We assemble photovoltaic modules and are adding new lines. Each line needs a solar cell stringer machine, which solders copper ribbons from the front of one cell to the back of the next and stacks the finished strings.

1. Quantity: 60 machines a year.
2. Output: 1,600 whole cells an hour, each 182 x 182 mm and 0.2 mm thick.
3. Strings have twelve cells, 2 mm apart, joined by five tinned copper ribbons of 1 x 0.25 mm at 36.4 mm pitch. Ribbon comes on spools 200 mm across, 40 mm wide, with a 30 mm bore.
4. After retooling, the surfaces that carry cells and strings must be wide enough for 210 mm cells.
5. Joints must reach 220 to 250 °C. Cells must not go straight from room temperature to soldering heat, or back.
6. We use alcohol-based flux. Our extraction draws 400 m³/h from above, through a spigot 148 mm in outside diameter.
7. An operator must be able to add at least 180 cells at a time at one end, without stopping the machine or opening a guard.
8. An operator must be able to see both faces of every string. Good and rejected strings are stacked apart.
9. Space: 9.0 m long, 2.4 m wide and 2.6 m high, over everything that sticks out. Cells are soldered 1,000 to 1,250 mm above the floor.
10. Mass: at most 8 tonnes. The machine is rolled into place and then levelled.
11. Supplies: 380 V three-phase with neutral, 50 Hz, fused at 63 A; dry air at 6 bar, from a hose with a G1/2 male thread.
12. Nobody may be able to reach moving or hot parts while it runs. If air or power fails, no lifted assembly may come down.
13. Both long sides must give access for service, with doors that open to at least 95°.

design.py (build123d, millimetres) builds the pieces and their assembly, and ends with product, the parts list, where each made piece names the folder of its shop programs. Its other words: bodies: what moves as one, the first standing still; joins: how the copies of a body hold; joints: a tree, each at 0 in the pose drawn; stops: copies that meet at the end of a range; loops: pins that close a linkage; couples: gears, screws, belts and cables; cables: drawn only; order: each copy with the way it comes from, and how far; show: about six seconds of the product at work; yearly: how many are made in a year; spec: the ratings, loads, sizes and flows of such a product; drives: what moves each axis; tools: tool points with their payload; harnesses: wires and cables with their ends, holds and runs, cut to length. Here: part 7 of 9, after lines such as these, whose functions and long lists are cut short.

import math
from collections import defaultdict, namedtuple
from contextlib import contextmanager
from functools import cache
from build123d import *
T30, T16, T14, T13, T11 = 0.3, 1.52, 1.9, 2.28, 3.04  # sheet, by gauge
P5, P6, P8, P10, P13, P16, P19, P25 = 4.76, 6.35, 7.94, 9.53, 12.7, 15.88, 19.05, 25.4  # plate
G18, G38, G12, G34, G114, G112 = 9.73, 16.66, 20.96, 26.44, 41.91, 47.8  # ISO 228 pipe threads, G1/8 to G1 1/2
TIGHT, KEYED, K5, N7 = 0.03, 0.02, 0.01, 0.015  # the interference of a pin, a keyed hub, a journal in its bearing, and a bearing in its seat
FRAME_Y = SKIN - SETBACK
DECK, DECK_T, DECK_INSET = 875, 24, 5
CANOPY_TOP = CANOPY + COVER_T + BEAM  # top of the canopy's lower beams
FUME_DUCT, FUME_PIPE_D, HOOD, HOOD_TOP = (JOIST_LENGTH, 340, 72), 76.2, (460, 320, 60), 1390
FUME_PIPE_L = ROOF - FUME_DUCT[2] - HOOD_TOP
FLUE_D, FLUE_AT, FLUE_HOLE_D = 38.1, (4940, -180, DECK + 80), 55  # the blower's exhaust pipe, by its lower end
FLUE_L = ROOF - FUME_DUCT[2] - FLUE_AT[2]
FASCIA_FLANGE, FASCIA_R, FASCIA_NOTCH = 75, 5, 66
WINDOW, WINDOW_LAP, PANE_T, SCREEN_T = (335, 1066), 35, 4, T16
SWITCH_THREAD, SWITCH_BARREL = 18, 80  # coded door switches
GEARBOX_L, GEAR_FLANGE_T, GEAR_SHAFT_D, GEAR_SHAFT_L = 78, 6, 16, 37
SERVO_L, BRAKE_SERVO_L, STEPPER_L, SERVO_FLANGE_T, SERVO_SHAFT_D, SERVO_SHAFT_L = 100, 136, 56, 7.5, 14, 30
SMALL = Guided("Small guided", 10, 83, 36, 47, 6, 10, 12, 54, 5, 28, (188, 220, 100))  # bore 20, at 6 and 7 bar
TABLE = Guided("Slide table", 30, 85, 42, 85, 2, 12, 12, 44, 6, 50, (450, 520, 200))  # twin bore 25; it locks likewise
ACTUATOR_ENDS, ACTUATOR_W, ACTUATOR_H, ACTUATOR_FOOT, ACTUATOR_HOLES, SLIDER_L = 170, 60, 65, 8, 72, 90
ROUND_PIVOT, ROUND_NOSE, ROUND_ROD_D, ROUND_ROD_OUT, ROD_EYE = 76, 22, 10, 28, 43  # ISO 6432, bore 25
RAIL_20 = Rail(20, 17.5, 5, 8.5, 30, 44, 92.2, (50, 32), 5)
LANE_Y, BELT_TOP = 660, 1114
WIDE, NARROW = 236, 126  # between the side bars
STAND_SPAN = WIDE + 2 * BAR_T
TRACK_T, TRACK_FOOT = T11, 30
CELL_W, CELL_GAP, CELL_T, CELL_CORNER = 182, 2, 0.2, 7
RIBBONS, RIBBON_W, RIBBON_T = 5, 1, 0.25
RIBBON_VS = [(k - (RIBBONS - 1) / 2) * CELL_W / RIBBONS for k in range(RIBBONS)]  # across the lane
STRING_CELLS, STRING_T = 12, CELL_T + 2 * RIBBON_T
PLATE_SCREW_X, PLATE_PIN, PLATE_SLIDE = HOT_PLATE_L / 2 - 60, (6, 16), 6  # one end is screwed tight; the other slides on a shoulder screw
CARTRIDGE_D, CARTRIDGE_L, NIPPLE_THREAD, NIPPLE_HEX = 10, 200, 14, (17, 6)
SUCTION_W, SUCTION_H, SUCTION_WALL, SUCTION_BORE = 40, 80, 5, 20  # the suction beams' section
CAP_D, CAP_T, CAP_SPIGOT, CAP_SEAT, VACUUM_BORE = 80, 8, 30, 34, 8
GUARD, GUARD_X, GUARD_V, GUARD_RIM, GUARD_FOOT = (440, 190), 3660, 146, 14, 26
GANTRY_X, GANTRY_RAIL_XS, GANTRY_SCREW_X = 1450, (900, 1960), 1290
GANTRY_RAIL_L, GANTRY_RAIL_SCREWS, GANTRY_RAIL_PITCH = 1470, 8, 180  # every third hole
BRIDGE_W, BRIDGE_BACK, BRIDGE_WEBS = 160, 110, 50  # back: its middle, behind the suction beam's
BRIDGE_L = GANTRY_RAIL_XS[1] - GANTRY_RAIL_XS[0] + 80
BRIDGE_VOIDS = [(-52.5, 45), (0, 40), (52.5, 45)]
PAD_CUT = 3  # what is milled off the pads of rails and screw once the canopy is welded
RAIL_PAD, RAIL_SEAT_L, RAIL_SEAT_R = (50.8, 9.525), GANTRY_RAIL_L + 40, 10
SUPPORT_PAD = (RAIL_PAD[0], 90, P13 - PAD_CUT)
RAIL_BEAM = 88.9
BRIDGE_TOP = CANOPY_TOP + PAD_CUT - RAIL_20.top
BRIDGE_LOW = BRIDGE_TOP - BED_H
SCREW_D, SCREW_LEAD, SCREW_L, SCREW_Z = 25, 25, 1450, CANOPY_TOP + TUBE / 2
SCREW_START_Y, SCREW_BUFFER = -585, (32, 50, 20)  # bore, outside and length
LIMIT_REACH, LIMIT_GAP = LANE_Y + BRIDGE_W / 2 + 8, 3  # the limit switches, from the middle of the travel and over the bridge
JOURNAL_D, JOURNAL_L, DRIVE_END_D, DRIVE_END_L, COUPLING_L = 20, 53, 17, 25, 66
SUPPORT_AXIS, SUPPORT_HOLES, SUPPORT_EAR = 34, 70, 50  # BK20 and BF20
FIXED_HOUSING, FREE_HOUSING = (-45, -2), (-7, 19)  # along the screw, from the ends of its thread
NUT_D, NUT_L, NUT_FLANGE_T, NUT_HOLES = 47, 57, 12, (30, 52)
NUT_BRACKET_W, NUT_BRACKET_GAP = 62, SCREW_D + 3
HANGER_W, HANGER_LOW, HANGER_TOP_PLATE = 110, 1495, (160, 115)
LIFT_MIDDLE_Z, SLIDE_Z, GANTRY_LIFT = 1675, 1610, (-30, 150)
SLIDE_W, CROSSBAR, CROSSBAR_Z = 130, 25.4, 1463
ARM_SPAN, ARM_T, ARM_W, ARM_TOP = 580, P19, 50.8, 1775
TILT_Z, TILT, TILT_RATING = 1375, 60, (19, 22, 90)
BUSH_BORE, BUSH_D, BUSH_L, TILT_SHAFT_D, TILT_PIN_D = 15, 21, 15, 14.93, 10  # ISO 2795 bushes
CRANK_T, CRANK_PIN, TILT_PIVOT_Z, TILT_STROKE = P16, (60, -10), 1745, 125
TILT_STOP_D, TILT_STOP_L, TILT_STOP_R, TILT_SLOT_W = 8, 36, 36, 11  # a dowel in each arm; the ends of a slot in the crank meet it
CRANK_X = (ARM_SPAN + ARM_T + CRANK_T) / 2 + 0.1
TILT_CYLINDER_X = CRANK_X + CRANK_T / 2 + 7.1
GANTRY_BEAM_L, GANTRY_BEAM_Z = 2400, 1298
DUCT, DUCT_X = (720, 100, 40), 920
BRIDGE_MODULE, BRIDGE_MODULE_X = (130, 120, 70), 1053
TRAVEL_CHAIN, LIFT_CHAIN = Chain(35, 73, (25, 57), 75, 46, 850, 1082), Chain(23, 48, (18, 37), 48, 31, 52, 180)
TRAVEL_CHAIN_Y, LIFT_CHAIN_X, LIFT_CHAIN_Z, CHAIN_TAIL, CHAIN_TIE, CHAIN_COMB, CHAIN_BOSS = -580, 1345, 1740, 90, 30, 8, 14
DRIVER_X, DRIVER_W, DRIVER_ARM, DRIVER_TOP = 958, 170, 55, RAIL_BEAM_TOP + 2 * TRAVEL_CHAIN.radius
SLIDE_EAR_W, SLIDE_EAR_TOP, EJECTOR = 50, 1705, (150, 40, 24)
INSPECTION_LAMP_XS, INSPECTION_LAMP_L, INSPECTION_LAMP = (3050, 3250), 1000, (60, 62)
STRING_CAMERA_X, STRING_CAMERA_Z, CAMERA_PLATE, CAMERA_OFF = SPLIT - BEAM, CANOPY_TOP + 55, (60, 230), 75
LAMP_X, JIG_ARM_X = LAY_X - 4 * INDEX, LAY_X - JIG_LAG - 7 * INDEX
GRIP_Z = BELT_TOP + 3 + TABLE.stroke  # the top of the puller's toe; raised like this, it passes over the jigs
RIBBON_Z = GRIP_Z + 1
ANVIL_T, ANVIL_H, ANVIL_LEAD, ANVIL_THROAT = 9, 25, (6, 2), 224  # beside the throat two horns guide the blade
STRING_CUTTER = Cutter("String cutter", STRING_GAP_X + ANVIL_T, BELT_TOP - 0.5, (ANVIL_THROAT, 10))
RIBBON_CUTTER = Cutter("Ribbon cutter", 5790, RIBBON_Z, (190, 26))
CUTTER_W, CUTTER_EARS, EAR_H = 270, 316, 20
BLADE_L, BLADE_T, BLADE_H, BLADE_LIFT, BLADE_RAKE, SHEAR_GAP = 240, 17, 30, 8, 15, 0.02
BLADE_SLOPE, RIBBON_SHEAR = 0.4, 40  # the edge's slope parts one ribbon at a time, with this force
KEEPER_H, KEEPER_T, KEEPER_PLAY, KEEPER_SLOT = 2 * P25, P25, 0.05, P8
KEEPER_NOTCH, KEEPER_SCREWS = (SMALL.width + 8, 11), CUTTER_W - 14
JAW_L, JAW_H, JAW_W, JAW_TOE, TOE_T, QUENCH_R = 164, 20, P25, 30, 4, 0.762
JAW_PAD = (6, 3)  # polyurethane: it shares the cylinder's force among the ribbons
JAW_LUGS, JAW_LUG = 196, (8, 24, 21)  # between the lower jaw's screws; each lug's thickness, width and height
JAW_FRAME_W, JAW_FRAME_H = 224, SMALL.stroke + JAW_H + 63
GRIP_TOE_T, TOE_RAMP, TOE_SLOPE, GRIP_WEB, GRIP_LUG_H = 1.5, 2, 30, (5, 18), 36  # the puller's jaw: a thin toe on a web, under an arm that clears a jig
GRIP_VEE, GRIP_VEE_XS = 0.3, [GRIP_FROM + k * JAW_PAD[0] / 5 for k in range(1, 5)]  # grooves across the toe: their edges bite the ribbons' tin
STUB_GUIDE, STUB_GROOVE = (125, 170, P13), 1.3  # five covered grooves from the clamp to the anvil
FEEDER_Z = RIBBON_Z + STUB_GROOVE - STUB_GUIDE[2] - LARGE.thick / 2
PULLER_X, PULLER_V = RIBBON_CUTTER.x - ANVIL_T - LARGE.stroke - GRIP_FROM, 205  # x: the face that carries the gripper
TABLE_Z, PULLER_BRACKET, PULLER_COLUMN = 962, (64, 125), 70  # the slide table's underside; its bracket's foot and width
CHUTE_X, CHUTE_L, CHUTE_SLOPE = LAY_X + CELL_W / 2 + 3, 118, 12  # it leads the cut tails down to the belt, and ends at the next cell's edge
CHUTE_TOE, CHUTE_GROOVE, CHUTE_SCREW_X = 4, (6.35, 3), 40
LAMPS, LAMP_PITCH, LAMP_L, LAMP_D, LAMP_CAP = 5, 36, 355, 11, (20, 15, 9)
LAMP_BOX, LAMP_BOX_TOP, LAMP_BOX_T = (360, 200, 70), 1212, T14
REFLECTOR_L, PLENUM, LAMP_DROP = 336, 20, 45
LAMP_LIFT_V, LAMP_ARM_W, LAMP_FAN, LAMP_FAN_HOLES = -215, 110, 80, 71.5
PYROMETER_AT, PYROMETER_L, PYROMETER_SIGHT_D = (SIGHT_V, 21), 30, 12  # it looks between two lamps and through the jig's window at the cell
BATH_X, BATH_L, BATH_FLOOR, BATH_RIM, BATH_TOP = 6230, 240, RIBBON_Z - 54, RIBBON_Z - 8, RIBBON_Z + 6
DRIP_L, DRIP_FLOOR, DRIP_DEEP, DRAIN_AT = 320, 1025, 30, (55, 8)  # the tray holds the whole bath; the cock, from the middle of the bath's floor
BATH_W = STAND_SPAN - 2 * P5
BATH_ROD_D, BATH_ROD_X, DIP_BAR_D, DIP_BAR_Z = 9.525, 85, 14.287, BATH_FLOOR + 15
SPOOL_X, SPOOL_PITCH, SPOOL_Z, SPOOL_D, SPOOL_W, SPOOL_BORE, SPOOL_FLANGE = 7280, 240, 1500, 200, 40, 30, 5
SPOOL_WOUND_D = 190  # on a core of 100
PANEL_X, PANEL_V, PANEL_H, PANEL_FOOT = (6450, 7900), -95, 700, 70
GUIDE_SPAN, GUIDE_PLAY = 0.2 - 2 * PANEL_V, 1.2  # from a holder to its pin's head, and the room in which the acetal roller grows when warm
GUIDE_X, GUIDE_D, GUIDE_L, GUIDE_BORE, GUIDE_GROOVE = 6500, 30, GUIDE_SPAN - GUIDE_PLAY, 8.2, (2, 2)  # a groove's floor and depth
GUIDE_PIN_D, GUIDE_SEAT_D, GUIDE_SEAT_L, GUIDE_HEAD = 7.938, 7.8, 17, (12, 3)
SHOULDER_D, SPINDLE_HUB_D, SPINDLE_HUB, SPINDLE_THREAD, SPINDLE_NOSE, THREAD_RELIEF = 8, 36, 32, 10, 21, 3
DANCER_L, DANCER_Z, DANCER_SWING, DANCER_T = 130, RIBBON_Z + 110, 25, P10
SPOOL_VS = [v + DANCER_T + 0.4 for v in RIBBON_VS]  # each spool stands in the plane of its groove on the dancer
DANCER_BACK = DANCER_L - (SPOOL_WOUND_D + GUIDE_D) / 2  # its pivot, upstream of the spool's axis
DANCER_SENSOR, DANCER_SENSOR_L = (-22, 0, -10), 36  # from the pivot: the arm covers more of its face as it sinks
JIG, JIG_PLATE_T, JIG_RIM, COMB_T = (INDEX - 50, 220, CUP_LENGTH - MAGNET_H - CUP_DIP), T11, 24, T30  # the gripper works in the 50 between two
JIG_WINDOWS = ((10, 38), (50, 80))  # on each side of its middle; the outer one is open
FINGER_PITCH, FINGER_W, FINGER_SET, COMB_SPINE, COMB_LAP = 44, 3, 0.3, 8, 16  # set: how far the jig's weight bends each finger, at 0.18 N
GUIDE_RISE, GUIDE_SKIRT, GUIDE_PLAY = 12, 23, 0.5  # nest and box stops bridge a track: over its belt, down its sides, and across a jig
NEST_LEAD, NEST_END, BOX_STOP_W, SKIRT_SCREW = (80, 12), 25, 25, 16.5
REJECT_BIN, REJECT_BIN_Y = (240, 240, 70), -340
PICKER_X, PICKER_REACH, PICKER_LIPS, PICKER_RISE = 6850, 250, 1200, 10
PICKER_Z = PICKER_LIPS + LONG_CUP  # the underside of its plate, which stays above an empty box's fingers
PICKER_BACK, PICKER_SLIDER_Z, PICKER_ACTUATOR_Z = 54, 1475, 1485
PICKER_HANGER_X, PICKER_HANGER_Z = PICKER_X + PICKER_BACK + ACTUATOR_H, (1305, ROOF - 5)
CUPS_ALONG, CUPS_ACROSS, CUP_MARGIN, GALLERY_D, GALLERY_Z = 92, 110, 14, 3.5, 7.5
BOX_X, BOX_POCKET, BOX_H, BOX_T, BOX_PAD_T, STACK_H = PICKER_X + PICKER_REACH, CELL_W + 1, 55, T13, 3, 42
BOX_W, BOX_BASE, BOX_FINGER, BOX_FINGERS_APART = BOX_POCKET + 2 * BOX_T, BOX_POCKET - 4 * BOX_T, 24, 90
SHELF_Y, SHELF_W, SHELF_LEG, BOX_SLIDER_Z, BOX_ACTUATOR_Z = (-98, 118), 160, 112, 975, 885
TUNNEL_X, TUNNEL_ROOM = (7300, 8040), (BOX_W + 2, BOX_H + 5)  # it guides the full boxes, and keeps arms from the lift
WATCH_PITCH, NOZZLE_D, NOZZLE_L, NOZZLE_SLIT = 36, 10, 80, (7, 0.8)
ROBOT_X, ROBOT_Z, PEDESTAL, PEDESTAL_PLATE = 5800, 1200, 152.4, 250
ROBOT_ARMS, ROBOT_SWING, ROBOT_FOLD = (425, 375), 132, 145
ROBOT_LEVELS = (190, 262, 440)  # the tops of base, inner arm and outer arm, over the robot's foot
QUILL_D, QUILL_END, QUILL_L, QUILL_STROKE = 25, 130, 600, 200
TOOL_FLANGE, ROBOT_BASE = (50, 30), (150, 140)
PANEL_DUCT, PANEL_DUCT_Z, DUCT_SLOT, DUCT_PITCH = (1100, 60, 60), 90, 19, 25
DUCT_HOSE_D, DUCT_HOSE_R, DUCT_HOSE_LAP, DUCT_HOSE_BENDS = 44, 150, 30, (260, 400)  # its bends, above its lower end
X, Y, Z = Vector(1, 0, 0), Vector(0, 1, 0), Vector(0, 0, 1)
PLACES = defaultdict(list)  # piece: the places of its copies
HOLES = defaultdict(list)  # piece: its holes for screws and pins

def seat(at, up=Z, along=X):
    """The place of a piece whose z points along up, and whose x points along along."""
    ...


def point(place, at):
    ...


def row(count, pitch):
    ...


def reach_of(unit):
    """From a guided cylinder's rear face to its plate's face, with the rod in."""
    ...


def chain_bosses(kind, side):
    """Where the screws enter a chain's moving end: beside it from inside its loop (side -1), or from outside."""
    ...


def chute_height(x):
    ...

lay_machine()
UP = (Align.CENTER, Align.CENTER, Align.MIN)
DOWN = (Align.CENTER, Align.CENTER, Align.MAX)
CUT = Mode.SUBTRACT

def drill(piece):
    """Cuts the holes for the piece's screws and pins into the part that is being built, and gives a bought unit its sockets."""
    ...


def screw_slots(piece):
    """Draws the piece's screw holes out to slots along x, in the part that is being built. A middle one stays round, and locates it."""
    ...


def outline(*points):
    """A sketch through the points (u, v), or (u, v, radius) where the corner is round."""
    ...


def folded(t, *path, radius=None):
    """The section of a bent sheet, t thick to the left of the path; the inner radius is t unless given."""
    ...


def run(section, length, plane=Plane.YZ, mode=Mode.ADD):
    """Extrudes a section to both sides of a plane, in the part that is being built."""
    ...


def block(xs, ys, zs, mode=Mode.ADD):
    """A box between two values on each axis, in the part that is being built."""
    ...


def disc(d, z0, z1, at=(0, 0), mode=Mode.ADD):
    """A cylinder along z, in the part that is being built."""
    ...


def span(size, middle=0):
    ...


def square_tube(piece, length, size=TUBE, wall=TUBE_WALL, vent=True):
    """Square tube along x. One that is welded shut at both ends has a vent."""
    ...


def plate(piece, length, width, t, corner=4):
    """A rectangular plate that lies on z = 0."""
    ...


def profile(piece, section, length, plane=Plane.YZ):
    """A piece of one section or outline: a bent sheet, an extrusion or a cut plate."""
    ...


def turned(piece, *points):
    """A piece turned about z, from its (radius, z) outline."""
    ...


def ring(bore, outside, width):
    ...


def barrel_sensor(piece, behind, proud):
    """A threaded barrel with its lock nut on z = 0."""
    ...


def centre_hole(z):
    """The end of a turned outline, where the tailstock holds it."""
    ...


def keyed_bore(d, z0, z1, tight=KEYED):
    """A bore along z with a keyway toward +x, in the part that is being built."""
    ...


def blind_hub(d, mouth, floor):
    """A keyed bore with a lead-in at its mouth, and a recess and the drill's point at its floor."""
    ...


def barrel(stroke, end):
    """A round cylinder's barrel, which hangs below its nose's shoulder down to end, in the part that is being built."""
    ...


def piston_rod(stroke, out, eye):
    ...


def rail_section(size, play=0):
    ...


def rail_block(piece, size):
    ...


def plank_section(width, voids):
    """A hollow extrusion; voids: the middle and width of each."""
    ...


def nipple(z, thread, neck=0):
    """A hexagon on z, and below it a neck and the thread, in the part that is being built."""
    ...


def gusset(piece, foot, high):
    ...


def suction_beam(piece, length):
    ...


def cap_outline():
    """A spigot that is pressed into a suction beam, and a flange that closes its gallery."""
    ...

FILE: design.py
def make_guard_frame():
    length, high = GUARD
    with BuildPart() as frame:
        run(folded(T14, (0, GUARD_FOOT), (0, 0), (high, 0)), length)
        with BuildSketch():
            with Locations([(0, high / 2 + y) for y in row(2, (high - GUARD_RIM) / 2)]):
                RectangleRounded(length - 2 * GUARD_RIM, (high - 3 * GUARD_RIM) / 2, 4)
        extrude(amount=T14, mode=CUT)
        drill("Guard frame")
    return frame.part


def make_guard_pane():
    return plate("Guard pane", GUARD[0] - 8, GUARD[1] - 8, PANE_T)


def make_camera_plate():
    return plate("Camera plate", *CAMERA_PLATE, P6)


def make_camera():
    with BuildPart() as camera:
        block((0, 45), span(45), span(60))
        disc(40, -80, -30, (22.5, 0))
        disc(32, -80, -77, (22.5, 0), CUT)
        drill("Camera")
    return camera.part


def make_inspection_lamp():
    """It is screwed to an upright face, with its window downward."""
    (high, deep), length = INSPECTION_LAMP, INSPECTION_LAMP_L - 50
    with BuildPart() as lamp:
        Box(length, high, deep, align=UP)
        chamfer(lamp.edges().filter_by(Axis.X).group_by(Axis.Z)[-1], 10)
        Box(INSPECTION_LAMP_L, 40, 3, align=UP)
        block(span(length - 20), (-high / 2, 1 - high / 2), (8, deep - 14), CUT)
        screw_slots("Inspection lamp")
        drill("Inspection lamp")
    return lamp.part


# ---- Gantry
def make_rail_beam():
    return square_tube("Rail beam", 2 * FRAME_Y, RAIL_BEAM, vent=False)


def make_screw_beam():
    return square_tube("Screw beam", 2 * FRAME_Y, vent=False)


def make_rail_pad():
    """A flat bar under a rail beam. The rail's seat is milled into it, and leaves a shoulder that lines the rail up."""
    wide, thick = RAIL_PAD
    with BuildPart() as pad:
        Box(2 * FRAME_Y, wide, thick, align=UP)
        with BuildSketch():
            with Locations((BRIDGE_BACK, (RAIL_20.width - wide) / 2)):
                RectangleRounded(RAIL_SEAT_L, wide, RAIL_SEAT_R)
        extrude(amount=PAD_CUT, mode=CUT)
        drill("Rail pad")
    return pad.part


def make_fixed_support_pad():
    return plate("Fixed support pad", *SUPPORT_PAD, 0)


def make_free_support_pad():
    return plate("Free support pad", *SUPPORT_PAD, 0)


def make_motor_plate():
    return plate("Motor plate", 2 * (SUPPORT_AXIS + SUPPORT_PAD[2]), 80, P10, 0)


def make_gantry_rail():
    return profile("Gantry rail", rail_section(RAIL_20), GANTRY_RAIL_L)


def make_gantry_rail_block():
    return rail_block("Gantry rail block", RAIL_20)


def make_ball_screw():
    with BuildPart() as screw:
        disc(SCREW_D, 0, SCREW_L)
        disc(JOURNAL_D, -JOURNAL_L, SCREW_L + 16)
        disc(DRIVE_END_D, -JOURNAL_L - DRIVE_END_L, 0)
    return screw.part


def make_ball_nut():
    with BuildPart() as nut:
        with BuildSketch():
            Circle(37)
            Rectangle(56, 74, mode=Mode.INTERSECT)
        extrude(amount=-NUT_FLANGE_T)
        disc(NUT_D - 0.04, 0, NUT_L - NUT_FLANGE_T)
        disc(SCREW_D, -NUT_FLANGE_T, NUT_L, mode=CUT)
        drill("Ball nut")
    return nut.part


def screw_support(piece, housing, bearing):
    """A block whose foot looks to -x; housing and bearing: their extent along the screw."""
    with BuildPart() as part:
        block((-SUPPORT_AXIS, SUPPORT_EAR - SUPPORT_AXIS), span(88), housing)
        block((-SUPPORT_AXIS, 60 - SUPPORT_AXIS), span(52), housing)
        disc(30.2, *housing, mode=CUT)
        disc(42.1, bearing[0] - 0.05, bearing[1] + 0.05, mode=CUT)
        drill(piece)
    return part.part


def make_fixed_support():
    return screw_support("Fixed support", FIXED_HOUSING, (-34, -8))


def make_fixed_support_bearing():
    with BuildPart() as bearing:
        disc(30, -47, 0)
        disc(42, -34, -8)
        disc(JOURNAL_D, -47, 0, mode=CUT)
    return bearing.part


def make_free_support():
    return screw_support("Free support", FREE_HOUSING, (0, 12))


def make_free_support_bearing():
    return ring(JOURNAL_D, 42, 12)


def make_screw_buffer():
    return ring(*SCREW_BUFFER)


def make_limit_switch():
    return barrel_sensor("Limit switch", 35, CANOPY_TOP - BRIDGE_TOP - LIMIT_GAP)


def make_jaw_coupling():
    with BuildPart() as coupling:
        disc(40, -COUPLING_L, 0)
        disc(DRIVE_END_D, -DRIVE_END_L - 1, 0, mode=CUT)
        keyed_bore(SERVO_SHAFT_D, -COUPLING_L, 26 - COUPLING_L, 0)
    return coupling.part


def make_nut_bracket():
    """Open toward the beam, so that it goes over the screw in place."""
    with BuildPart() as bracket:
        block(span(NUT_BRACKET_W), (-40, SCREW_Z - BRIDGE_TOP), span(P25))
        block((-NUT_BRACKET_W / 2, 0), span(NUT_BRACKET_GAP), span(P25), CUT)
        drill("Nut bracket")
    return bracket.part


def make_gantry_bridge():
    return profile("Gantry bridge", plank_section(BRIDGE_W, BRIDGE_VOIDS), BRIDGE_L)


def make_hanger_top():
    return plate("Hanger top", *HANGER_TOP_PLATE, P10)


def make_hanger_plate():
    return plate("Hanger plate", HANGER_W, BRIDGE_LOW - P10 - HANGER_LOW, P10, 0)


def make_hanger_gusset():
    return gusset("Hanger gusset", 95, 220)


def make_slide_plate():
    """Its ear takes the lift chain's moving end."""
    w, low, top, ear = SLIDE_W / 2, CROSSBAR_Z + CROSSBAR / 2 - SLIDE_Z, SLIDER_L / 2, SLIDE_EAR_TOP - SLIDE_Z
    left, right = span(SLIDE_EAR_W, LIFT_CHAIN_X - GANTRY_X)
    with BuildPart() as part:
        with BuildSketch():
            add(outline((-w, low), (w, low), (w, top), (right, top, 6), (right, ear, 6), (left, ear, 6), (left, 15, 6), (-w, -50, 6)))
        extrude(amount=P13, dir=Z)
        drill("Slide plate")
    return part.part


def make_gantry_crossbar():
    with BuildPart() as bar:
        Box(ARM_SPAN - ARM_T, CROSSBAR, CROSSBAR)
    return bar.part


def make_gantry_arm():
    w, top = ARM_W / 2, ARM_TOP - TILT_Z
    return profile("Gantry arm", outline((-w, -w, 20), (w, -w, 20), (w, top, 10), (-w, top, 10)), ARM_T)


def make_tilt_bush():
    return ring(BUSH_BORE, BUSH_D, BUSH_L)


def make_tilt_shaft():
    with BuildPart() as shaft:
        disc(TILT_SHAFT_D, *span(2 * CRANK_X + CRANK_T))
        chamfer(shaft.edges().filter_by(GeomType.CIRCLE), 1)
    return shaft.part


def make_tilt_crank():
    """Its horn takes the cylinder's pin, its slot the stop pin; its tail is screwed to the side of the beam."""
    (u, z), side, tail, top = CRANK_PIN, SUCTION_W / 2, GANTRY_BEAM_Z - TILT_Z + 10, TILT_STOP_R + 13
    horn = [(-18, top, 12), (30, top, 12), (u + 12, z + 11, 8), (u + 12, z - 12, 8), (side + 14, -36, 6)]
    short = math.degrees((TILT_SLOT_W - TILT_STOP_D - 0.1) / 2 / TILT_STOP_R)  # the slot is wider than the pin
    with BuildPart() as crank:
        with BuildSketch(Plane.XZ):
            add(outline(*horn, (side + 14, tail), (side, tail), (side, -24, 6), (-18, -18, 12)))
            with BuildLine(mode=Mode.PRIVATE):
                swing = CenterArc((0, 0), TILT_STOP_R, 90 - TILT + short, TILT - 2 * short)
            SlotArc(swing, TILT_SLOT_W, mode=CUT)
        extrude(amount=CRANK_T / 2, both=True)
        drill("Tilt crank")
    return crank.part


def make_tilt_stop_pin():
    with BuildPart() as pin:
        disc(TILT_STOP_D + 0.015, 0, TILT_STOP_L)
        chamfer(pin.edges().filter_by(GeomType.CIRCLE), 0.6)
    return pin.part


def make_cylinder_stud():
    seat_z, r = (ARM_SPAN + ARM_T) / 2 - TILT_CYLINDER_X, (TILT_PIN_D + TIGHT) / 2
    shank = [(0, seat_z - 18), (r - 0.5, seat_z - 18), (r, seat_z - 17), (r, seat_z)]
    return turned("Cylinder stud", *shank, (7.5, seat_z), (7.5, -8.1), (3.97, -8.1), (3.97, 7.8), (3.7, 8.1), (0, 8.1))


def make_crank_pin():
    """The rod eye's ball sits on the same diameter that is pressed into the crank."""
    r = (TILT_PIN_D + TIGHT) / 2
    return turned("Crank pin", (0, -22), (r - 0.5, -22), (r, -21), (r, 7.1), (7.5, 7.1), (7.5, 9.5), (7, 10), (0, 10))


def make_tilt_cylinder():
    """The rear eye's pin runs along x."""
    pivot = -ROUND_PIVOT - TILT_STROKE
    with BuildPart() as body:
        barrel(TILT_STROKE, pivot + 12)
        with BuildSketch(Plane.YZ):
            with Locations((0, pivot + 6)):
                SlotCenterToCenter(12, 22, rotation=90)
            with Locations((0, pivot)):
                Circle(4, mode=CUT)
        extrude(amount=8, both=True)
        drill("Tilt cylinder")
    return body.part


def make_tilt_cylinder_rod():
    return piston_rod(TILT_STROKE, ROUND_ROD_OUT, True)


def make_gantry_beam():
    return suction_beam("Gantry beam", GANTRY_BEAM_L)


def make_beam_cap():
    return turned("Beam cap", *cap_outline(), (0, CAP_T))


def make_vacuum_ejector():
    with BuildPart() as ejector:
        Box(*EJECTOR, align=UP)
        chamfer(ejector.edges().group_by(Axis.Z)[-1], 2)
        drill("Vacuum ejector")
    return ejector.part


def make_bridge_module():
    with BuildPart() as module:
        Box(*BRIDGE_MODULE, align=UP)
        fillet(module.edges().filter_by(Axis.Z), 6)
        Box(BRIDGE_MODULE[0] + 24, 80, 3, align=UP)
        drill("Bridge module")
    return module.part


def cable_duct(piece, length, width, high, slot=DUCT_SLOT):
    """A duct with a slotted upper wall and its lid on; the lid is pierced over each screw."""
    with BuildPart() as duct:
        Box(length, width, high, align=UP)
        block(span(length), span(width - 4), (2, high - 2), CUT)
        if slot:
            with Locations([(x, width / 2, high / 2) for x in row(length // DUCT_PITCH, DUCT_PITCH)]):
                Box(slot, 6, high - 12, mode=CUT)
            screw_slots(piece)
        for h in (h for h in HOLES[piece] if h.kind == "clear"):
            disc(12, high - 2, high, h.at[:2], CUT)
        drill(piece)
    return duct.part


def make_bridge_duct():
    return cable_duct("Bridge duct", *DUCT, slot=0)


def chain_loop(kind, keep):
    """A drag chain in the part that is being built: it lies along x on z = 0 as far as its bend, and comes back above."""
    middle = kind.high / 2 + kind.radius
    runs = ((0, kind.high / 2), (kind.moving, middle + kind.radius))
    for (high, wide), mode in (((kind.high, kind.wide), Mode.ADD), (kind.room, CUT)):
        with BuildSketch(Plane.XZ) as side:
            with Locations((kind.bend, middle)):
                Circle(kind.radius + high / 2)
                Circle(kind.radius - high / 2, mode=CUT)
                Rectangle(2 * middle, 2 * middle, align=(Align.MAX, Align.CENTER), mode=CUT)
            for start, z in runs:
                with Locations(((start + kind.bend) / 2, z)):
                    Rectangle(kind.bend - start, high)
        extrude(side.sketch, amount=wide / 2, both=True, mode=mode)
    links = [Pos(x, 0, z) for start, z in runs for x in range(start + kind.pitch, kind.bend, kind.pitch)]
    links += [Pos(kind.bend, 0, middle) * Rot(0, angle, 0) * Pos(0, 0, kind.radius) for angle in range(36, 180, 36)]
    with Locations(links):
        Box(kind.pitch / 2, kind.room[1], kind.high + 6, mode=CUT)  # between the crossbars
    split(bisect_by=Plane.XY.offset(2 * kind.radius - 4 + 0.1 * (keep == Keep.TOP)), keep=keep)


def chain_end(piece, kind, side):
    with BuildPart() as end:
        chain_loop(kind, Keep.TOP)
        for at in chain_bosses(kind, side):
            block(span(CHAIN_BOSS, at.X), span(CHAIN_BOSS, at.Y), (at.Z, at.Z - side * CHAIN_COMB))
        drill(piece)
    return end.part


def make_lift_chain_end():
    return chain_end("Lift chain end", LIFT_CHAIN, 1)


def make_travel_chain_end():
    return chain_end("Travel chain end", TRAVEL_CHAIN, -1)


def make_lift_chain():
    """It hangs from an angle bracket."""
    top = LIFT_CHAIN_Z - BRIDGE_LOW
    with BuildPart() as chain:
        chain_loop(LIFT_CHAIN, Keep.BOTTOM)
        block((top, 0), span(LIFT_CHAIN.wide), (0, 4))
        block((top, top + 4), span(LIFT_CHAIN.wide), (-16, 4))
        drill("Lift chain")
    return chain.part


def make_travel_chain():
    """Its fixed end's bracket has a raised comb for ties."""
    with BuildPart() as chain:
        chain_loop(TRAVEL_CHAIN, Keep.BOTTOM)
        block((-CHAIN_TAIL, 0), span(TRAVEL_CHAIN.wide), (0, 3))
        block((-2 * CHAIN_TIE, 0), span(TRAVEL_CHAIN.wide), (0, CHAIN_COMB))
        block(span(20, -CHAIN_TIE), span(TRAVEL_CHAIN.wide), (0, CHAIN_COMB - 3), CUT)
        drill("Travel chain")
    return chain.part


def make_chain_driver():
    """It stands on the bridge, and reaches over the rail beam to the travel chain's moving end."""
    foot, high = BRIDGE_MODULE_X + BRIDGE_MODULE[0] / 2 + 14 - DRIVER_X, DRIVER_TOP - T11 - BRIDGE_TOP
    reach = GANTRY_RAIL_XS[0] - TRAVEL_CHAIN.wide / 2 - CHAIN_BOSS - DRIVER_X
    with BuildPart() as driver:
        run(folded(T11, (reach, high), (0, high), (0, 0), (foot, 0), radius=4), DRIVER_W, Plane.XZ)
        block((reach, foot), (DRIVER_ARM - DRIVER_W / 2, DRIVER_W), (high - 15, 2 * high), CUT)  # room for the chain's bend at the end of the travel
        drill("Chain driver")
    return driver.part


# ---- Soldering lanes
def cutter_frame(kind):
    level, w, ear = kind.level - DECK, CUTTER_W / 2, CUTTER_EARS / 2
    top = level + BLADE_LIFT + BLADE_H + reach_of(SMALL)
    half = [(ear, 0), (ear, EAR_H), (w, EAR_H, 4.5), (w, level + 40, 6), (50, top, 6)]
    with BuildPart() as frame:
        with BuildSketch(Plane.YZ):
            add(outline(*half, *[(-p[0], *p[1:]) for p in half[::-1]]))
            with Locations((0, level)):
                RectangleRounded(*kind.window, 4.5, mode=CUT)
            with Locations((0, 85)):
                RectangleRounded(CUTTER_W - 80, 100, 12, mode=CUT)
        extrude(amount=P19 / 2, both=True)
        drill(f"{kind.name} frame")
    return frame.part

def make_string_cutter_frame():
    return cutter_frame(STRING_CUTTER)


def make_ribbon_cutter_frame():
    return cutter_frame(RIBBON_CUTTER)


def blade_bevel():
    return Plane((0, 0, 0), z_dir=Z.rotate(Axis.X, BLADE_SLOPE).rotate(Axis.Y, BLADE_RAKE))


def counterbore_corners(part, piece):
    """The corner at the floor of each counterbore: left sharp, it would crack in the quench."""
    for h in HOLES[piece]:
        floor = Vector(h.at) + Vector(h.way) * h.sink
        rims = part.edges().filter_by(GeomType.CIRCLE).filter_by(lambda edge: (edge.arc_center - floor).length < 0.01)
        yield rims.sort_by(SortBy.RADIUS)[-1]


def make_blade():
    with BuildPart() as blade:
        block((-BLADE_T, 0), span(BLADE_L), (-BLADE_LIFT, BLADE_H))
        split(bisect_by=blade_bevel(), keep=Keep.TOP)
        drill("Blade")
        fillet(list(counterbore_corners(blade, "Blade")), QUENCH_R)
    return blade.part


def make_anvil():
    """Its upstream edge is ramped, so that a drooping cell or ribbon rides up; the blade never leaves its two horns."""
    ramp, drop = ANVIL_LEAD
    with BuildPart() as anvil:
        block((-ANVIL_T, 0), span(CUTTER_W), (-ANVIL_H, ANVIL_H))
        run(outline((-ANVIL_T, ANVIL_H), (-ANVIL_T, 0), (-ramp, 0), (0, -drop), (0, ANVIL_H)), ANVIL_THROAT, Plane.XZ, CUT)
        fillet([edge for edge in anvil.edges() if edge.is_interior], QUENCH_R)
        drill("Anvil")
    return anvil.part


def make_blade_keeper():
    """A channel for the blade, with a slot that passes the work but no finger, and a notch under the cylinder's plate."""
    wide, deep = KEEPER_NOTCH
    with BuildPart() as keeper:
        with BuildSketch(Plane.YZ):
            Rectangle(CUTTER_W, KEEPER_H)
            SlotOverall(ANVIL_THROAT + KEEPER_SLOT, KEEPER_SLOT, mode=CUT)
            with Locations((0, ANVIL_H)):
                RectangleRounded(wide, 2 * deep, 8, mode=CUT)
        extrude(amount=-KEEPER_T)
        block((-BLADE_T - KEEPER_PLAY, 0), span(BLADE_L + 1), span(KEEPER_H), CUT)
        drill("Blade keeper")
    return keeper.part


def make_upper_jaw():
    with BuildPart() as jaw:
        block(span(JAW_W), span(JAW_L), (JAW_PAD[1], JAW_H))
        drill("Upper jaw")
    return jaw.part


def make_jaw_pad():
    return plate("Jaw pad", JAW_PAD[0], JAW_L, JAW_PAD[1], 0)


def make_lower_jaw():
    thick, wide, high = JAW_LUG
    with BuildPart() as jaw:
        block((0, JAW_TOE), span(JAW_LUGS + wide), (-TOE_T, 0))
        for y in row(2, JAW_LUGS):
            block((0, thick), span(wide, y), (0, high))
        fillet([edge for edge in jaw.edges() if edge.is_interior], QUENCH_R)
        drill("Lower jaw")
    return jaw.part


def make_gripper_jaw():
    """Its toe lies below the stubs and is ramped, so that a drooping one rides up."""
    wide, web = JAW_LUG[1], GRIP_WEB[0]
    vees = [spot for x in GRIP_VEE_XS for spot in ((x - GRIP_VEE, 0), (x, -GRIP_VEE), (x + GRIP_VEE, 0))]
    tip = [(JAW_TOE - TOE_RAMP, 0), (JAW_TOE, -TOE_RAMP * math.tan(math.radians(TOE_SLOPE))), (JAW_TOE, -GRIP_TOE_T)]
    with BuildPart() as jaw:
        run(outline((0, GRIP_LUG_H), (web, GRIP_LUG_H), (web, 0, QUENCH_R), *vees, *tip, (0, -GRIP_TOE_T)), JAW_LUGS + wide, Plane.XZ)
        with BuildSketch(Plane.YZ):
            with Locations((0, GRIP_WEB[1] + GRIP_LUG_H / 2)):
                RectangleRounded(JAW_LUGS - wide, GRIP_LUG_H, QUENCH_R)
        extrude(amount=JAW_TOE, mode=CUT)
        drill("Gripper jaw")
    return jaw.part


def make_stub_guide():
    with BuildPart() as guide:
        Box(*STUB_GUIDE, align=DOWN)
        with Locations([(0, v) for v in RIBBON_VS]):
            Box(STUB_GUIDE[0], STUB_GROOVE, STUB_GROOVE, align=DOWN, mode=CUT)
        drill("Stub guide")
    return guide.part


def make_stub_guide_lid():
    return plate("Stub guide lid", STUB_GUIDE[0] - P19, STUB_GUIDE[1], T16)


def chute_face():
    """The tail chute's sloping top, from its toe."""
    return Plane((0, 0, CHUTE_TOE), X.rotate(Axis.Y, -CHUTE_SLOPE), Z.rotate(Axis.Y, -CHUTE_SLOPE))


def make_tail_chute():
    d, deep = CHUTE_GROOVE
    with BuildPart() as chute:
        run(outline((0, 0), (CHUTE_L, 0), (CHUTE_L, chute_height(CHUTE_L)), (0, CHUTE_TOE)), STAND_SPAN, Plane.XZ)
        with Locations(chute_face()):
            with Locations([(CHUTE_L / 2, v, d / 2 - deep) for v in RIBBON_VS]):
                Cylinder(d / 2, 2 * CHUTE_L, rotation=(0, 90, 0), mode=CUT)
        drill("Tail chute")
    return chute.part


def make_clamp_frame():
    w, low = JAW_FRAME_W / 2, FEEDER_Z - RIBBON_Z - 22
    half = [(56, low, 6), (w, -20, 6), (w, 30, 6), (45, JAW_FRAME_H, 6)]
    with BuildPart() as frame:
        with BuildSketch(Plane.YZ):
            add(outline(*half, *[(-p[0], *p[1:]) for p in half[::-1]]))
            with Locations((0, 5)):
                RectangleRounded(JAW_L + 6, 14, 4.5, mode=CUT)
        extrude(amount=P19 / 2, both=True)
        drill("Clamp frame")
    return frame.part


def make_puller_arm():
    """Its beam stands so high that it clears the jig behind the lowered gripper."""
    w, under, (inner, outer), foot = JAW_FRAME_W / 2, GRIP_WEB[1], span(PULLER_COLUMN, PULLER_V), TABLE_Z + TABLE.stroke + 10 - GRIP_Z
    beam = [(outer, 30, 10), (150, JAW_FRAME_H, 10), (-45, JAW_FRAME_H, 6), (-w, GRIP_LUG_H + 6, 6), (-w, under), (inner, under, 10)]
    return profile("Puller arm", outline(*beam, (inner, foot, 6), (outer, foot, 6)), P19, Plane.XZ)


def make_puller_bracket():
    foot, wide = PULLER_BRACKET
    return profile("Puller bracket", folded(P8, (-P8, TABLE_Z + TABLE.body - DECK - ACTUATOR_H), (-P8, 0), (foot, 0), radius=10), wide, Plane.XZ)


def make_lamp_arm():
    w, tip = LAMP_ARM_W / 2, PYROMETER_AT[0] + SWITCH_THREAD
    with BuildPart() as arm:
        with BuildSketch():
            add(outline((LAMP_LIFT_V - 22, -w, 6), (tip, -w, 12), (tip, w, 12), (LAMP_LIFT_V - 22, w, 6)))
            Circle(LAMP_FAN / 2 - 2, mode=CUT)
        extrude(amount=P13)
        drill("Lamp arm")
    return arm.part


def pan(length, width, deep, t):
    """A sheet folded down on four sides from z = 0, in the part that is being built."""
    for plane, across, along in ((Plane.XZ, length, width), (Plane.YZ, width, length)):
        run(folded(t, (across / 2, -deep), (across / 2, 0), (-across / 2, 0), (-across / 2, -deep)), along - 4 * t - 1, plane)


def make_lamp_box():
    with BuildPart() as box:
        pan(*LAMP_BOX, LAMP_BOX_T)
        disc(LAMP_FAN - 4, -LAMP_BOX_T, 0, mode=CUT)
        drill("Lamp box")
    return box.part


def make_reflector():
    """Its end flanges hold the lamps' caps; cooling air comes through a row of holes over each lamp."""
    with BuildPart() as reflector:
        pan(REFLECTOR_L, LAMP_BOX[1] - 2 * LAMP_BOX_T, LAMP_BOX[2] - PLENUM - 2, LAMP_BOX_T)
        with GridLocations(30, LAMP_PITCH, 10, LAMPS):
            Cylinder(3, LAMP_BOX_T, align=DOWN, mode=CUT)
        with Locations([(0, y, PLENUM - LAMP_DROP) for y in row(LAMPS, LAMP_PITCH)]):
            Box(REFLECTOR_L, LAMP_CAP[1] + 0.2, LAMP_CAP[2] + 0.1, mode=CUT)
            Cylinder(LAMP_D / 2 + 0.3, REFLECTOR_L, rotation=(0, 90, 0), mode=CUT)
        disc(PYROMETER_SIGHT_D, -LAMP_BOX_T, 0, PYROMETER_AT, CUT)
        drill("Reflector")
    return reflector.part


def make_infrared_lamp():
    with BuildPart() as lamp:
        Cylinder(LAMP_D / 2, LAMP_L - 2 * LAMP_CAP[0], rotation=(0, 90, 0))
        with GridLocations(LAMP_L - LAMP_CAP[0], 1, 2, 1):
            Box(*LAMP_CAP)
    return lamp.part


def make_lamp_fan():
    with BuildPart() as fan:
        with BuildSketch():
            RectangleRounded(LAMP_FAN, LAMP_FAN, 4)
            Circle(LAMP_FAN / 2 - 2, mode=CUT)
            Circle(16)
            with PolarLocations(27, 7):
                Rectangle(26, 2)
        extrude(amount=25)
        drill("Lamp fan")
    return fan.part


def make_pyrometer():
    return barrel_sensor("Pyrometer", 24, PYROMETER_L)


def make_fume_duct():
    """A channel: the roof closes its top, and the side beams its ends."""
    length, width, deep = FUME_DUCT
    with BuildPart() as duct:
        run(folded(T16, (width / 2, -deep), (width / 2, 0), (-width / 2, 0), (-width / 2, -deep), radius=FASCIA_R), length)
        for x in row(2, 2 * LANE_Y):
            disc(FUME_PIPE_D - 2 * T14, -T16, 0, (x, 0), CUT)
        disc(FLUE_D - 2 * T14, -T16, 0, (FLUE_AT[1], FLUE_AT[0] - LAMP_X), CUT)
    return duct.part


def make_fume_hood():
    with BuildPart() as hood:
        pan(*HOOD, T16)
        disc(FUME_PIPE_D - 2 * T14, -T16, 0, (0, 0), CUT)
    return hood.part


def make_fume_pipe():
    return ring(FUME_PIPE_D - 2 * T14, FUME_PIPE_D, FUME_PIPE_L)


def make_exhaust_pipe():
    return ring(FLUE_D - 2 * T14, FLUE_D, FLUE_L)


def make_exhaust_hose():
    end, (low, high) = point(PLACES["Exhaust hose"][0].inverse(), Vector(FLUE_AT) + Z * DUCT_HOSE_LAP), DUCT_HOSE_BENDS
    with BuildPart() as hose:
        with BuildLine(Plane.XZ) as way:
            FilletPolyline((0, 0), (0, low), (end.X, high), (end.X, end.Z), radius=DUCT_HOSE_R)
        for d, mode in ((DUCT_HOSE_D, Mode.ADD), (FLUE_D, CUT)):
            with BuildSketch():
                Circle(d / 2)
            sweep(path=way.wire(), mode=mode)
    return hose.part


def make_hose_clip():
    with BuildPart() as clip:
        disc(DUCT_HOSE_D + 1.6, *span(12))
        block(span(22), (-DUCT_HOSE_D / 2 - 9, 2 - DUCT_HOSE_D / 2), span(12))  # worm housing
        disc(DUCT_HOSE_D, *span(12), mode=CUT)
    return clip.part


def folded_trough(piece, length, deep):
    rim, floor = length / 2 - 8, length / 2 - 40
    return profile(piece, folded(T14, (-rim, deep), (-floor, 0), (floor, 0), (rim, deep)), BATH_W, Plane.XZ)


def make_bath_trough():
    return folded_trough("Bath trough", BATH_L, BATH_RIM - BATH_FLOOR)


def make_drip_tray():
    return folded_trough("Drip tray", DRIP_L, DRIP_DEEP)


def bath_cheek(piece):
    low = DRIP_FLOOR - BATH_FLOOR - 6
    half = [(DRIP_L / 2, low, 4), (DRIP_L / 2, low + DRIP_DEEP + 12, 4), (BATH_L / 2, BATH_TOP - BATH_FLOOR, 4)]
    return profile(piece, outline(*half, *[(-x, z, r) for x, z, r in half[::-1]]), P5, Plane.XZ)


def make_bath_cheek():
    return bath_cheek("Bath cheek")


def make_drain_cheek():
    return bath_cheek("Drain cheek")


def make_drain_cock():
    with BuildPart() as cock:
        with BuildSketch():
            RegularPolygon(7, 6, major_radius=False)
        extrude(amount=24)
        disc(G18, -P5, 0)
        disc(5, 24, 30)
        block(span(4), span(26), (28, 38))  # wing
        with Locations(seat((0, 0, 16), X, Y)):
            Cylinder(4, 26, align=UP)
            Cylinder(2.5, 26, align=UP, mode=CUT)
        disc(6, -P5, 10, mode=CUT)
    return cock.part


def make_bath_rod():
    with BuildPart() as rod:
        disc(BATH_ROD_D, *span(BATH_W))
    return rod.part


def make_dip_bar():
    with BuildPart() as bar:
        disc(DIP_BAR_D, *span(BATH_W))
    return bar.part


def make_bath_lid():
    half = STAND_SPAN / 2 + 2
    return profile("Bath lid", folded(T16, (-half, -12), (-half, 0), (half, 0), (half, -12)), BATH_L)


@cache
def spool_panel():
    """A plate with a foot folded back; x runs along the lane, y upward."""
    half, middle = (PANEL_X[1] - PANEL_X[0]) / 2, sum(PANEL_X) / 2
    with BuildPart() as panel:
        run(folded(P6, (PANEL_H, 0), (0, 0), (0, -PANEL_FOOT), radius=10), 2 * half)
        with BuildSketch():
            add(outline((-half, 330), (200 - half, PANEL_H), (-half, PANEL_H)))  # room for the robot
            for dx in row(RIBBONS, SPOOL_PITCH):
                pivot = (SPOOL_X + dx + DANCER_BACK - middle, DANCER_Z - DECK)
                with BuildLine(mode=Mode.PRIVATE):
                    swing = CenterArc(pivot, DANCER_L, 180 - DANCER_SWING, 2 * DANCER_SWING)
                SlotArc(swing, GUIDE_PIN_D + 1)
                with Locations((SPOOL_X + dx - middle - 40, 180)):
                    RectangleRounded(160, 200, 20)
        extrude(amount=P6, dir=-Z, mode=CUT)
    return panel.part


def make_front_spool_panel():
    with BuildPart() as panel:
        add(spool_panel())
        drill("Front spool panel")
    return panel.part


def make_rear_spool_panel():
    with BuildPart() as panel:
        mirror(spool_panel(), Plane.XZ)
        drill("Rear spool panel")
    return panel.part


def spool_spindle(number):
    """The spool is clamped against its hub by a nut on its nose; the hub's length puts it in its ribbon's plane."""
    back, half, r, nose = PANEL_V + 2 - SPOOL_VS[number - 1], SPOOL_W / 2, SPOOL_BORE / 2 - 0.05, SPINDLE_THREAD / 2
    tip, root = half + SPINDLE_NOSE, nose - 1.2
    shank = [(0, back), (SPINDLE_HUB_D / 2, back), (SPINDLE_HUB_D / 2, -half), (r, -half), (r, half - 3), (r - 1, half - 2)]
    relief = [(root, half - 2), (root, half - 2 + THREAD_RELIEF), (nose, half - 2 + THREAD_RELIEF)]
    with BuildPart() as spindle:
        add(turned(f"Spool spindle {number}", *shank, *relief, (nose, tip - 1), (nose - 1, tip), *centre_hole(tip)))
        blind_hub(GEAR_SHAFT_D, back, back + SPINDLE_HUB)
    return spindle.part


def make_spool_spindle_1():
    return spool_spindle(1)


def make_spool_spindle_2():
    return spool_spindle(2)


def make_spool_spindle_3():
    return spool_spindle(3)


def make_spool_spindle_4():
    return spool_spindle(4)


def make_spool_spindle_5():
    return spool_spindle(5)


def make_ribbon_spool():
    half, r, wound = SPOOL_W / 2, SPOOL_D / 2, SPOOL_WOUND_D / 2
    side = [(SPOOL_BORE / 2, half), (r, half), (r, half - SPOOL_FLANGE), (wound, half - SPOOL_FLANGE)]
    return turned("Ribbon spool", *side, *[(u, -z) for u, z in side[::-1]])


def make_knurled_nut():
    return turned("Knurled nut", (5, 0), (10, 0), (10, 13), (20, 13), (20, 23), (5, 23))


def make_dancer_arm():
    with BuildPart() as arm:
        with BuildSketch():
            with Locations((DANCER_L / 2, 0)):
                SlotCenterToCenter(DANCER_L, 19)
        extrude(amount=DANCER_T)
        drill("Dancer arm")
    return arm.part


def make_dancer_sensor():
    return barrel_sensor("Dancer sensor", P6, DANCER_SENSOR_L)


def shoulder_screw(thread, thread_l, d, length, head_d, head_h, key):
    """ISO 7379; z = 0 is its shoulder."""
    with BuildPart() as screw:
        disc(thread, -thread_l, 0)
        disc(d - 0.04, 0, length)
        disc(head_d, length, length + head_h)
        with BuildSketch(Plane.XY.offset(length + head_h)):
            RegularPolygon(key / 2, 6, major_radius=False)
        extrude(amount=2 - head_h, mode=CUT)
    return screw.part


def make_shoulder_screw():
    return shoulder_screw(6, 9, SHOULDER_D, 10, 13, 5.5, 4)


def make_plate_shoulder_screw():
    return shoulder_screw(5, 8, *PLATE_PIN, 10, 4.5, 3)


def make_guide_pin():
    tight, free, (head_d, head_h), neck = (GUIDE_SEAT_D + TIGHT) / 2, GUIDE_PIN_D / 2, GUIDE_HEAD, GUIDE_SPAN
    foot = [(0, -GUIDE_SEAT_L), (tight - 0.5, -GUIDE_SEAT_L), (tight, 1 - GUIDE_SEAT_L), (tight, 0)]
    return turned("Guide pin", *foot, (free, 0), (free, neck), (head_d / 2, neck), (head_d / 2, neck + head_h), (0, neck + head_h))


def make_guide_roller():
    (floor, deep), r, bore, half = GUIDE_GROOVE, GUIDE_D / 2, GUIDE_BORE / 2, GUIDE_L / 2
    flank = [(r + deep, -floor / 2 - deep), (r, -floor / 2)]
    grooves = [(u, v + z) for v in RIBBON_VS for u, z in (*flank, *[(u, -z) for u, z in flank[::-1]])]
    return turned("Guide roller", (bore, -half), (r + deep, -half), *grooves, (r + deep, half), (bore, half))


def make_jig_frame():
    """It stands on the belt beside the cells, and its weight sets the fingers; the magnets take it by its middle bar."""
    length, width, high = JIG
    with BuildPart() as frame:
        run(folded(JIG_PLATE_T, (width / 2, 0), (width / 2, high), (-width / 2, high), (-width / 2, 0), radius=4), length)
        with BuildSketch():
            for near, far in JIG_WINDOWS:
                with GridLocations(near + far, 1, 2, 1):
                    RectangleRounded(far - near, width - 2 * JIG_RIM, 6)
        extrude(amount=high, mode=CUT)
        drill("Jig frame")
    return frame.part


def make_jig_comb():
    """Three spines under the frame's bars carry four sprung fingers for each ribbon, drawn as they are before the ribbon bends them."""
    top, tip, root = JIG[2] - JIG_PLATE_T - COMB_T, STRING_T - FINGER_SET, COMB_SPINE / 2 + 1
    inner, outer, width = FINGER_PITCH / 2, 1.5 * FINGER_PITCH, JIG[1] - 2 * JIG_RIM
    fingers = (
        [(-inner, tip), (-root, top), (root, top), (inner, tip)],
        [(FINGER_PITCH, top), (FINGER_PITCH + root, top), (outer, tip)],
        [(-outer, tip), (-FINGER_PITCH - root, top), (-FINGER_PITCH, top)],
    )
    with BuildPart() as comb:
        with BuildSketch(Plane.XY.offset(top)):
            Rectangle(2 * FINGER_PITCH + COMB_SPINE, width + 2 * COMB_LAP)
            with GridLocations(FINGER_PITCH, 1, 2, 1):
                Rectangle(FINGER_PITCH - COMB_SPINE, width, mode=CUT)
        extrude(amount=COMB_T)
        for v in RIBBON_VS:
            for path in fingers:
                run(folded(COMB_T, *path, radius=1.5), FINGER_W, Plane.XZ.offset(v))
        drill("Jig comb")
    return comb.part


def track_bridge(width, *crown):
    """The section of a sheet that bridges a track, with its skirts against the track's sides. crown: the half of a tunnel on it."""
    half = [(width / 2 + TRACK_T + T14, -GUIDE_SKIRT), (width / 2 + TRACK_T + T14, GUIDE_RISE), *crown]
    return folded(T14, *half, *[(-y, z) for y, z in half[::-1]])


def make_jig_nest():
    (lead, flare), x, y = NEST_LEAD, JIG[1] / 2, (JIG[0] + GUIDE_PLAY) / 2
    half = [(x, y), (-x, y), (-x - lead, y + flare)]
    with BuildPart() as nest:
        run(track_bridge(WIDE), lead + JIG[1] + NEST_END, Plane.YZ.offset((NEST_END - lead) / 2))
        run(outline(*half, *[(u, -v) for u, v in half[::-1]]), 2 * GUIDE_RISE, Plane.XY, CUT)
        drill("Jig nest")
    return nest.part


def make_box_stop():
    return profile("Box stop", track_bridge(NARROW), BOX_STOP_W)


def make_box_tunnel():
    y, top = TUNNEL_ROOM[0] / 2 + T14, TUNNEL_ROOM[1] + T14
    return profile("Box tunnel", track_bridge(WIDE, (y, GUIDE_RISE), (y, top)), TUNNEL_X[1] - TUNNEL_X[0])


# ---- Cell feed, robot and jig return
def make_cell_box():
    """A base with two guide fingers folded up on each side."""
    half = BOX_W / 2
    fingers = folded(BOX_T, (-half, BOX_H), (-half, 0), (half, 0), (half, BOX_H))
    with BuildPart() as box:
        Box(BOX_BASE, BOX_BASE, BOX_T, align=UP)
        for plane in (Plane.XZ, Plane.YZ):
            for offset_by in row(2, BOX_FINGERS_APART):
                run(fingers, BOX_FINGER, plane.offset(offset_by))
    return box.part


def make_box_pad():
    """It keeps the lowest cell off the metal and above the fingers' bends."""
    return plate("Box pad", BOX_BASE, BOX_BASE, BOX_PAD_T)


def make_cell_stack():
    with BuildPart() as stack:
        Box(CELL_W, CELL_W, STACK_H, align=UP)
        chamfer(stack.edges().filter_by(Axis.Z), CELL_CORNER)
    return stack.part


def make_reject_bin():
    """The robot drops cracked cells into it."""
    with BuildPart() as part:
        pan(*REJECT_BIN, T16)
    return part.part


def make_lift_shelf():
    return profile("Lift shelf", folded(P6, (SHELF_Y[1], -SHELF_LEG), (SHELF_Y[1], 0), (SHELF_Y[0], 0), radius=10), SHELF_W)


def make_stack_sensor():
    return barrel_sensor("Stack sensor", 12, 40)


def make_air_nozzle():
    with BuildPart() as nozzle:
        disc(NOZZLE_D, -NOZZLE_L, 0)
        nipple(0, P10)
        disc(4, 3 - NOZZLE_L, NIPPLE_HEX[1], mode=CUT)
        block(*map(span, NOZZLE_SLIT), (-NOZZLE_L, 8 - NOZZLE_L), CUT)
        drill("Air nozzle")
    return nozzle.part


def make_picker_hanger():
    return square_tube("Picker hanger", PICKER_HANGER_Z[1] - PICKER_HANGER_Z[0], vent=False)


def make_picker_bracket():
    top = PICKER_SLIDER_Z + SLIDER_L / 2 - PICKER_Z - GEAR_SHAFT_L
    return profile("Picker bracket", folded(P8, (-40, -P8), (PICKER_BACK, -P8), (PICKER_BACK, top), radius=12), 80, Plane.XZ)


def make_picker_plate():
    with BuildPart() as part:
        with BuildSketch() as plan:
            Rectangle(2 * PICKER_REACH, 70)
            with GridLocations(2 * PICKER_REACH, 1, 2, 1):
                Rectangle(CUPS_ALONG + 2 * CUP_MARGIN, CUPS_ACROSS + 2 * CUP_MARGIN)
                Rectangle(CUPS_ALONG - 20, CUPS_ACROSS - 24, mode=CUT)
            fillet(plan.vertices(), 8)
        extrude(amount=P16)
        keyed_bore(GEAR_SHAFT_D, 0, P16)
        drill("Picker plate")
    return part.part


def make_pedestal_foot():
    return plate("Pedestal foot", PEDESTAL_PLATE, PEDESTAL_PLATE, P19, 10)


def make_pedestal_tube():
    return square_tube("Pedestal tube", ROBOT_Z - DECK - 2 * P19, PEDESTAL, P6)


def make_pedestal_top():
    return plate("Pedestal top", 200, 180, P19, 10)


def robot_pivot(z, x=0, play=0):
    """The output of a reducer below z, or with play the room for it, in the part that is being built."""
    mode = CUT if play else Mode.ADD
    disc(70 + 2 * play, z - 30, z + 2, (x, 0), mode)
    disc(90 + 2 * play, z - 30 - play, z - 15 + play, (x, 0), mode)


def make_robot_base():
    with BuildPart() as base:
        with BuildSketch():
            RectangleRounded(200, 180, 12)
        extrude(amount=15)
        with BuildSketch():
            RectangleRounded(*ROBOT_BASE, 35)
        extrude(amount=ROBOT_LEVELS[0])
        robot_pivot(ROBOT_LEVELS[0], play=0.05)
        drill("Robot base")
    return base.part


def make_robot_inner_arm():
    with BuildPart() as arm:
        with BuildSketch(Plane.XY.offset(ROBOT_LEVELS[0] + 2)):
            with Locations((ROBOT_ARMS[0] / 2, 0)):
                SlotCenterToCenter(ROBOT_ARMS[0], 130)
        extrude(amount=ROBOT_LEVELS[1] - ROBOT_LEVELS[0] - 2)
        fillet(arm.edges().group_by(Axis.Z)[-1], 10)
        robot_pivot(ROBOT_LEVELS[0])
        robot_pivot(ROBOT_LEVELS[1], ROBOT_ARMS[0], 0.05)
    return arm.part


def make_robot_outer_arm():
    low, at = ROBOT_LEVELS[1] + 2, (ROBOT_ARMS[1], 0)
    with BuildPart() as arm:
        with BuildSketch(Plane.XY.offset(low)):
            with Locations((ROBOT_ARMS[1] / 2, 0)):
                SlotCenterToCenter(ROBOT_ARMS[1], 120)
        extrude(amount=ROBOT_LEVELS[2] - low)
        fillet(arm.edges().group_by(Axis.Z)[-1], 25)
        robot_pivot(ROBOT_LEVELS[1])
        disc(QUILL_D + 4, low, ROBOT_LEVELS[2], at, CUT)
        disc(56.1, low + 9.95, low + 90.05, at, CUT)
    return arm.part


def make_robot_spline_nut():
    with BuildPart() as nut:
        disc(56, ROBOT_LEVELS[1] + 12, ROBOT_LEVELS[1] + 92)
        disc(QUILL_D + 0.1, *ROBOT_LEVELS[1:], mode=CUT)
        block((QUILL_D / 2 - 1.9, 20), span(3.9), (ROBOT_LEVELS[1] + 12, ROBOT_LEVELS[1] + 92))  # spline
    return nut.part


def make_robot_quill():
    top = QUILL_END + QUILL_L
    with BuildPart() as quill:
        disc(QUILL_D, QUILL_END, top)
        block((QUILL_D / 2 - 2, QUILL_D), span(4), (QUILL_END + 40, top - 20), CUT)
        disc(TOOL_FLANGE[0], QUILL_END, QUILL_END + TOOL_FLANGE[1])  # the user's air and signal lines end in this flange
        disc(40, top - 12, top)
        drill("Robot quill")
    return quill.part
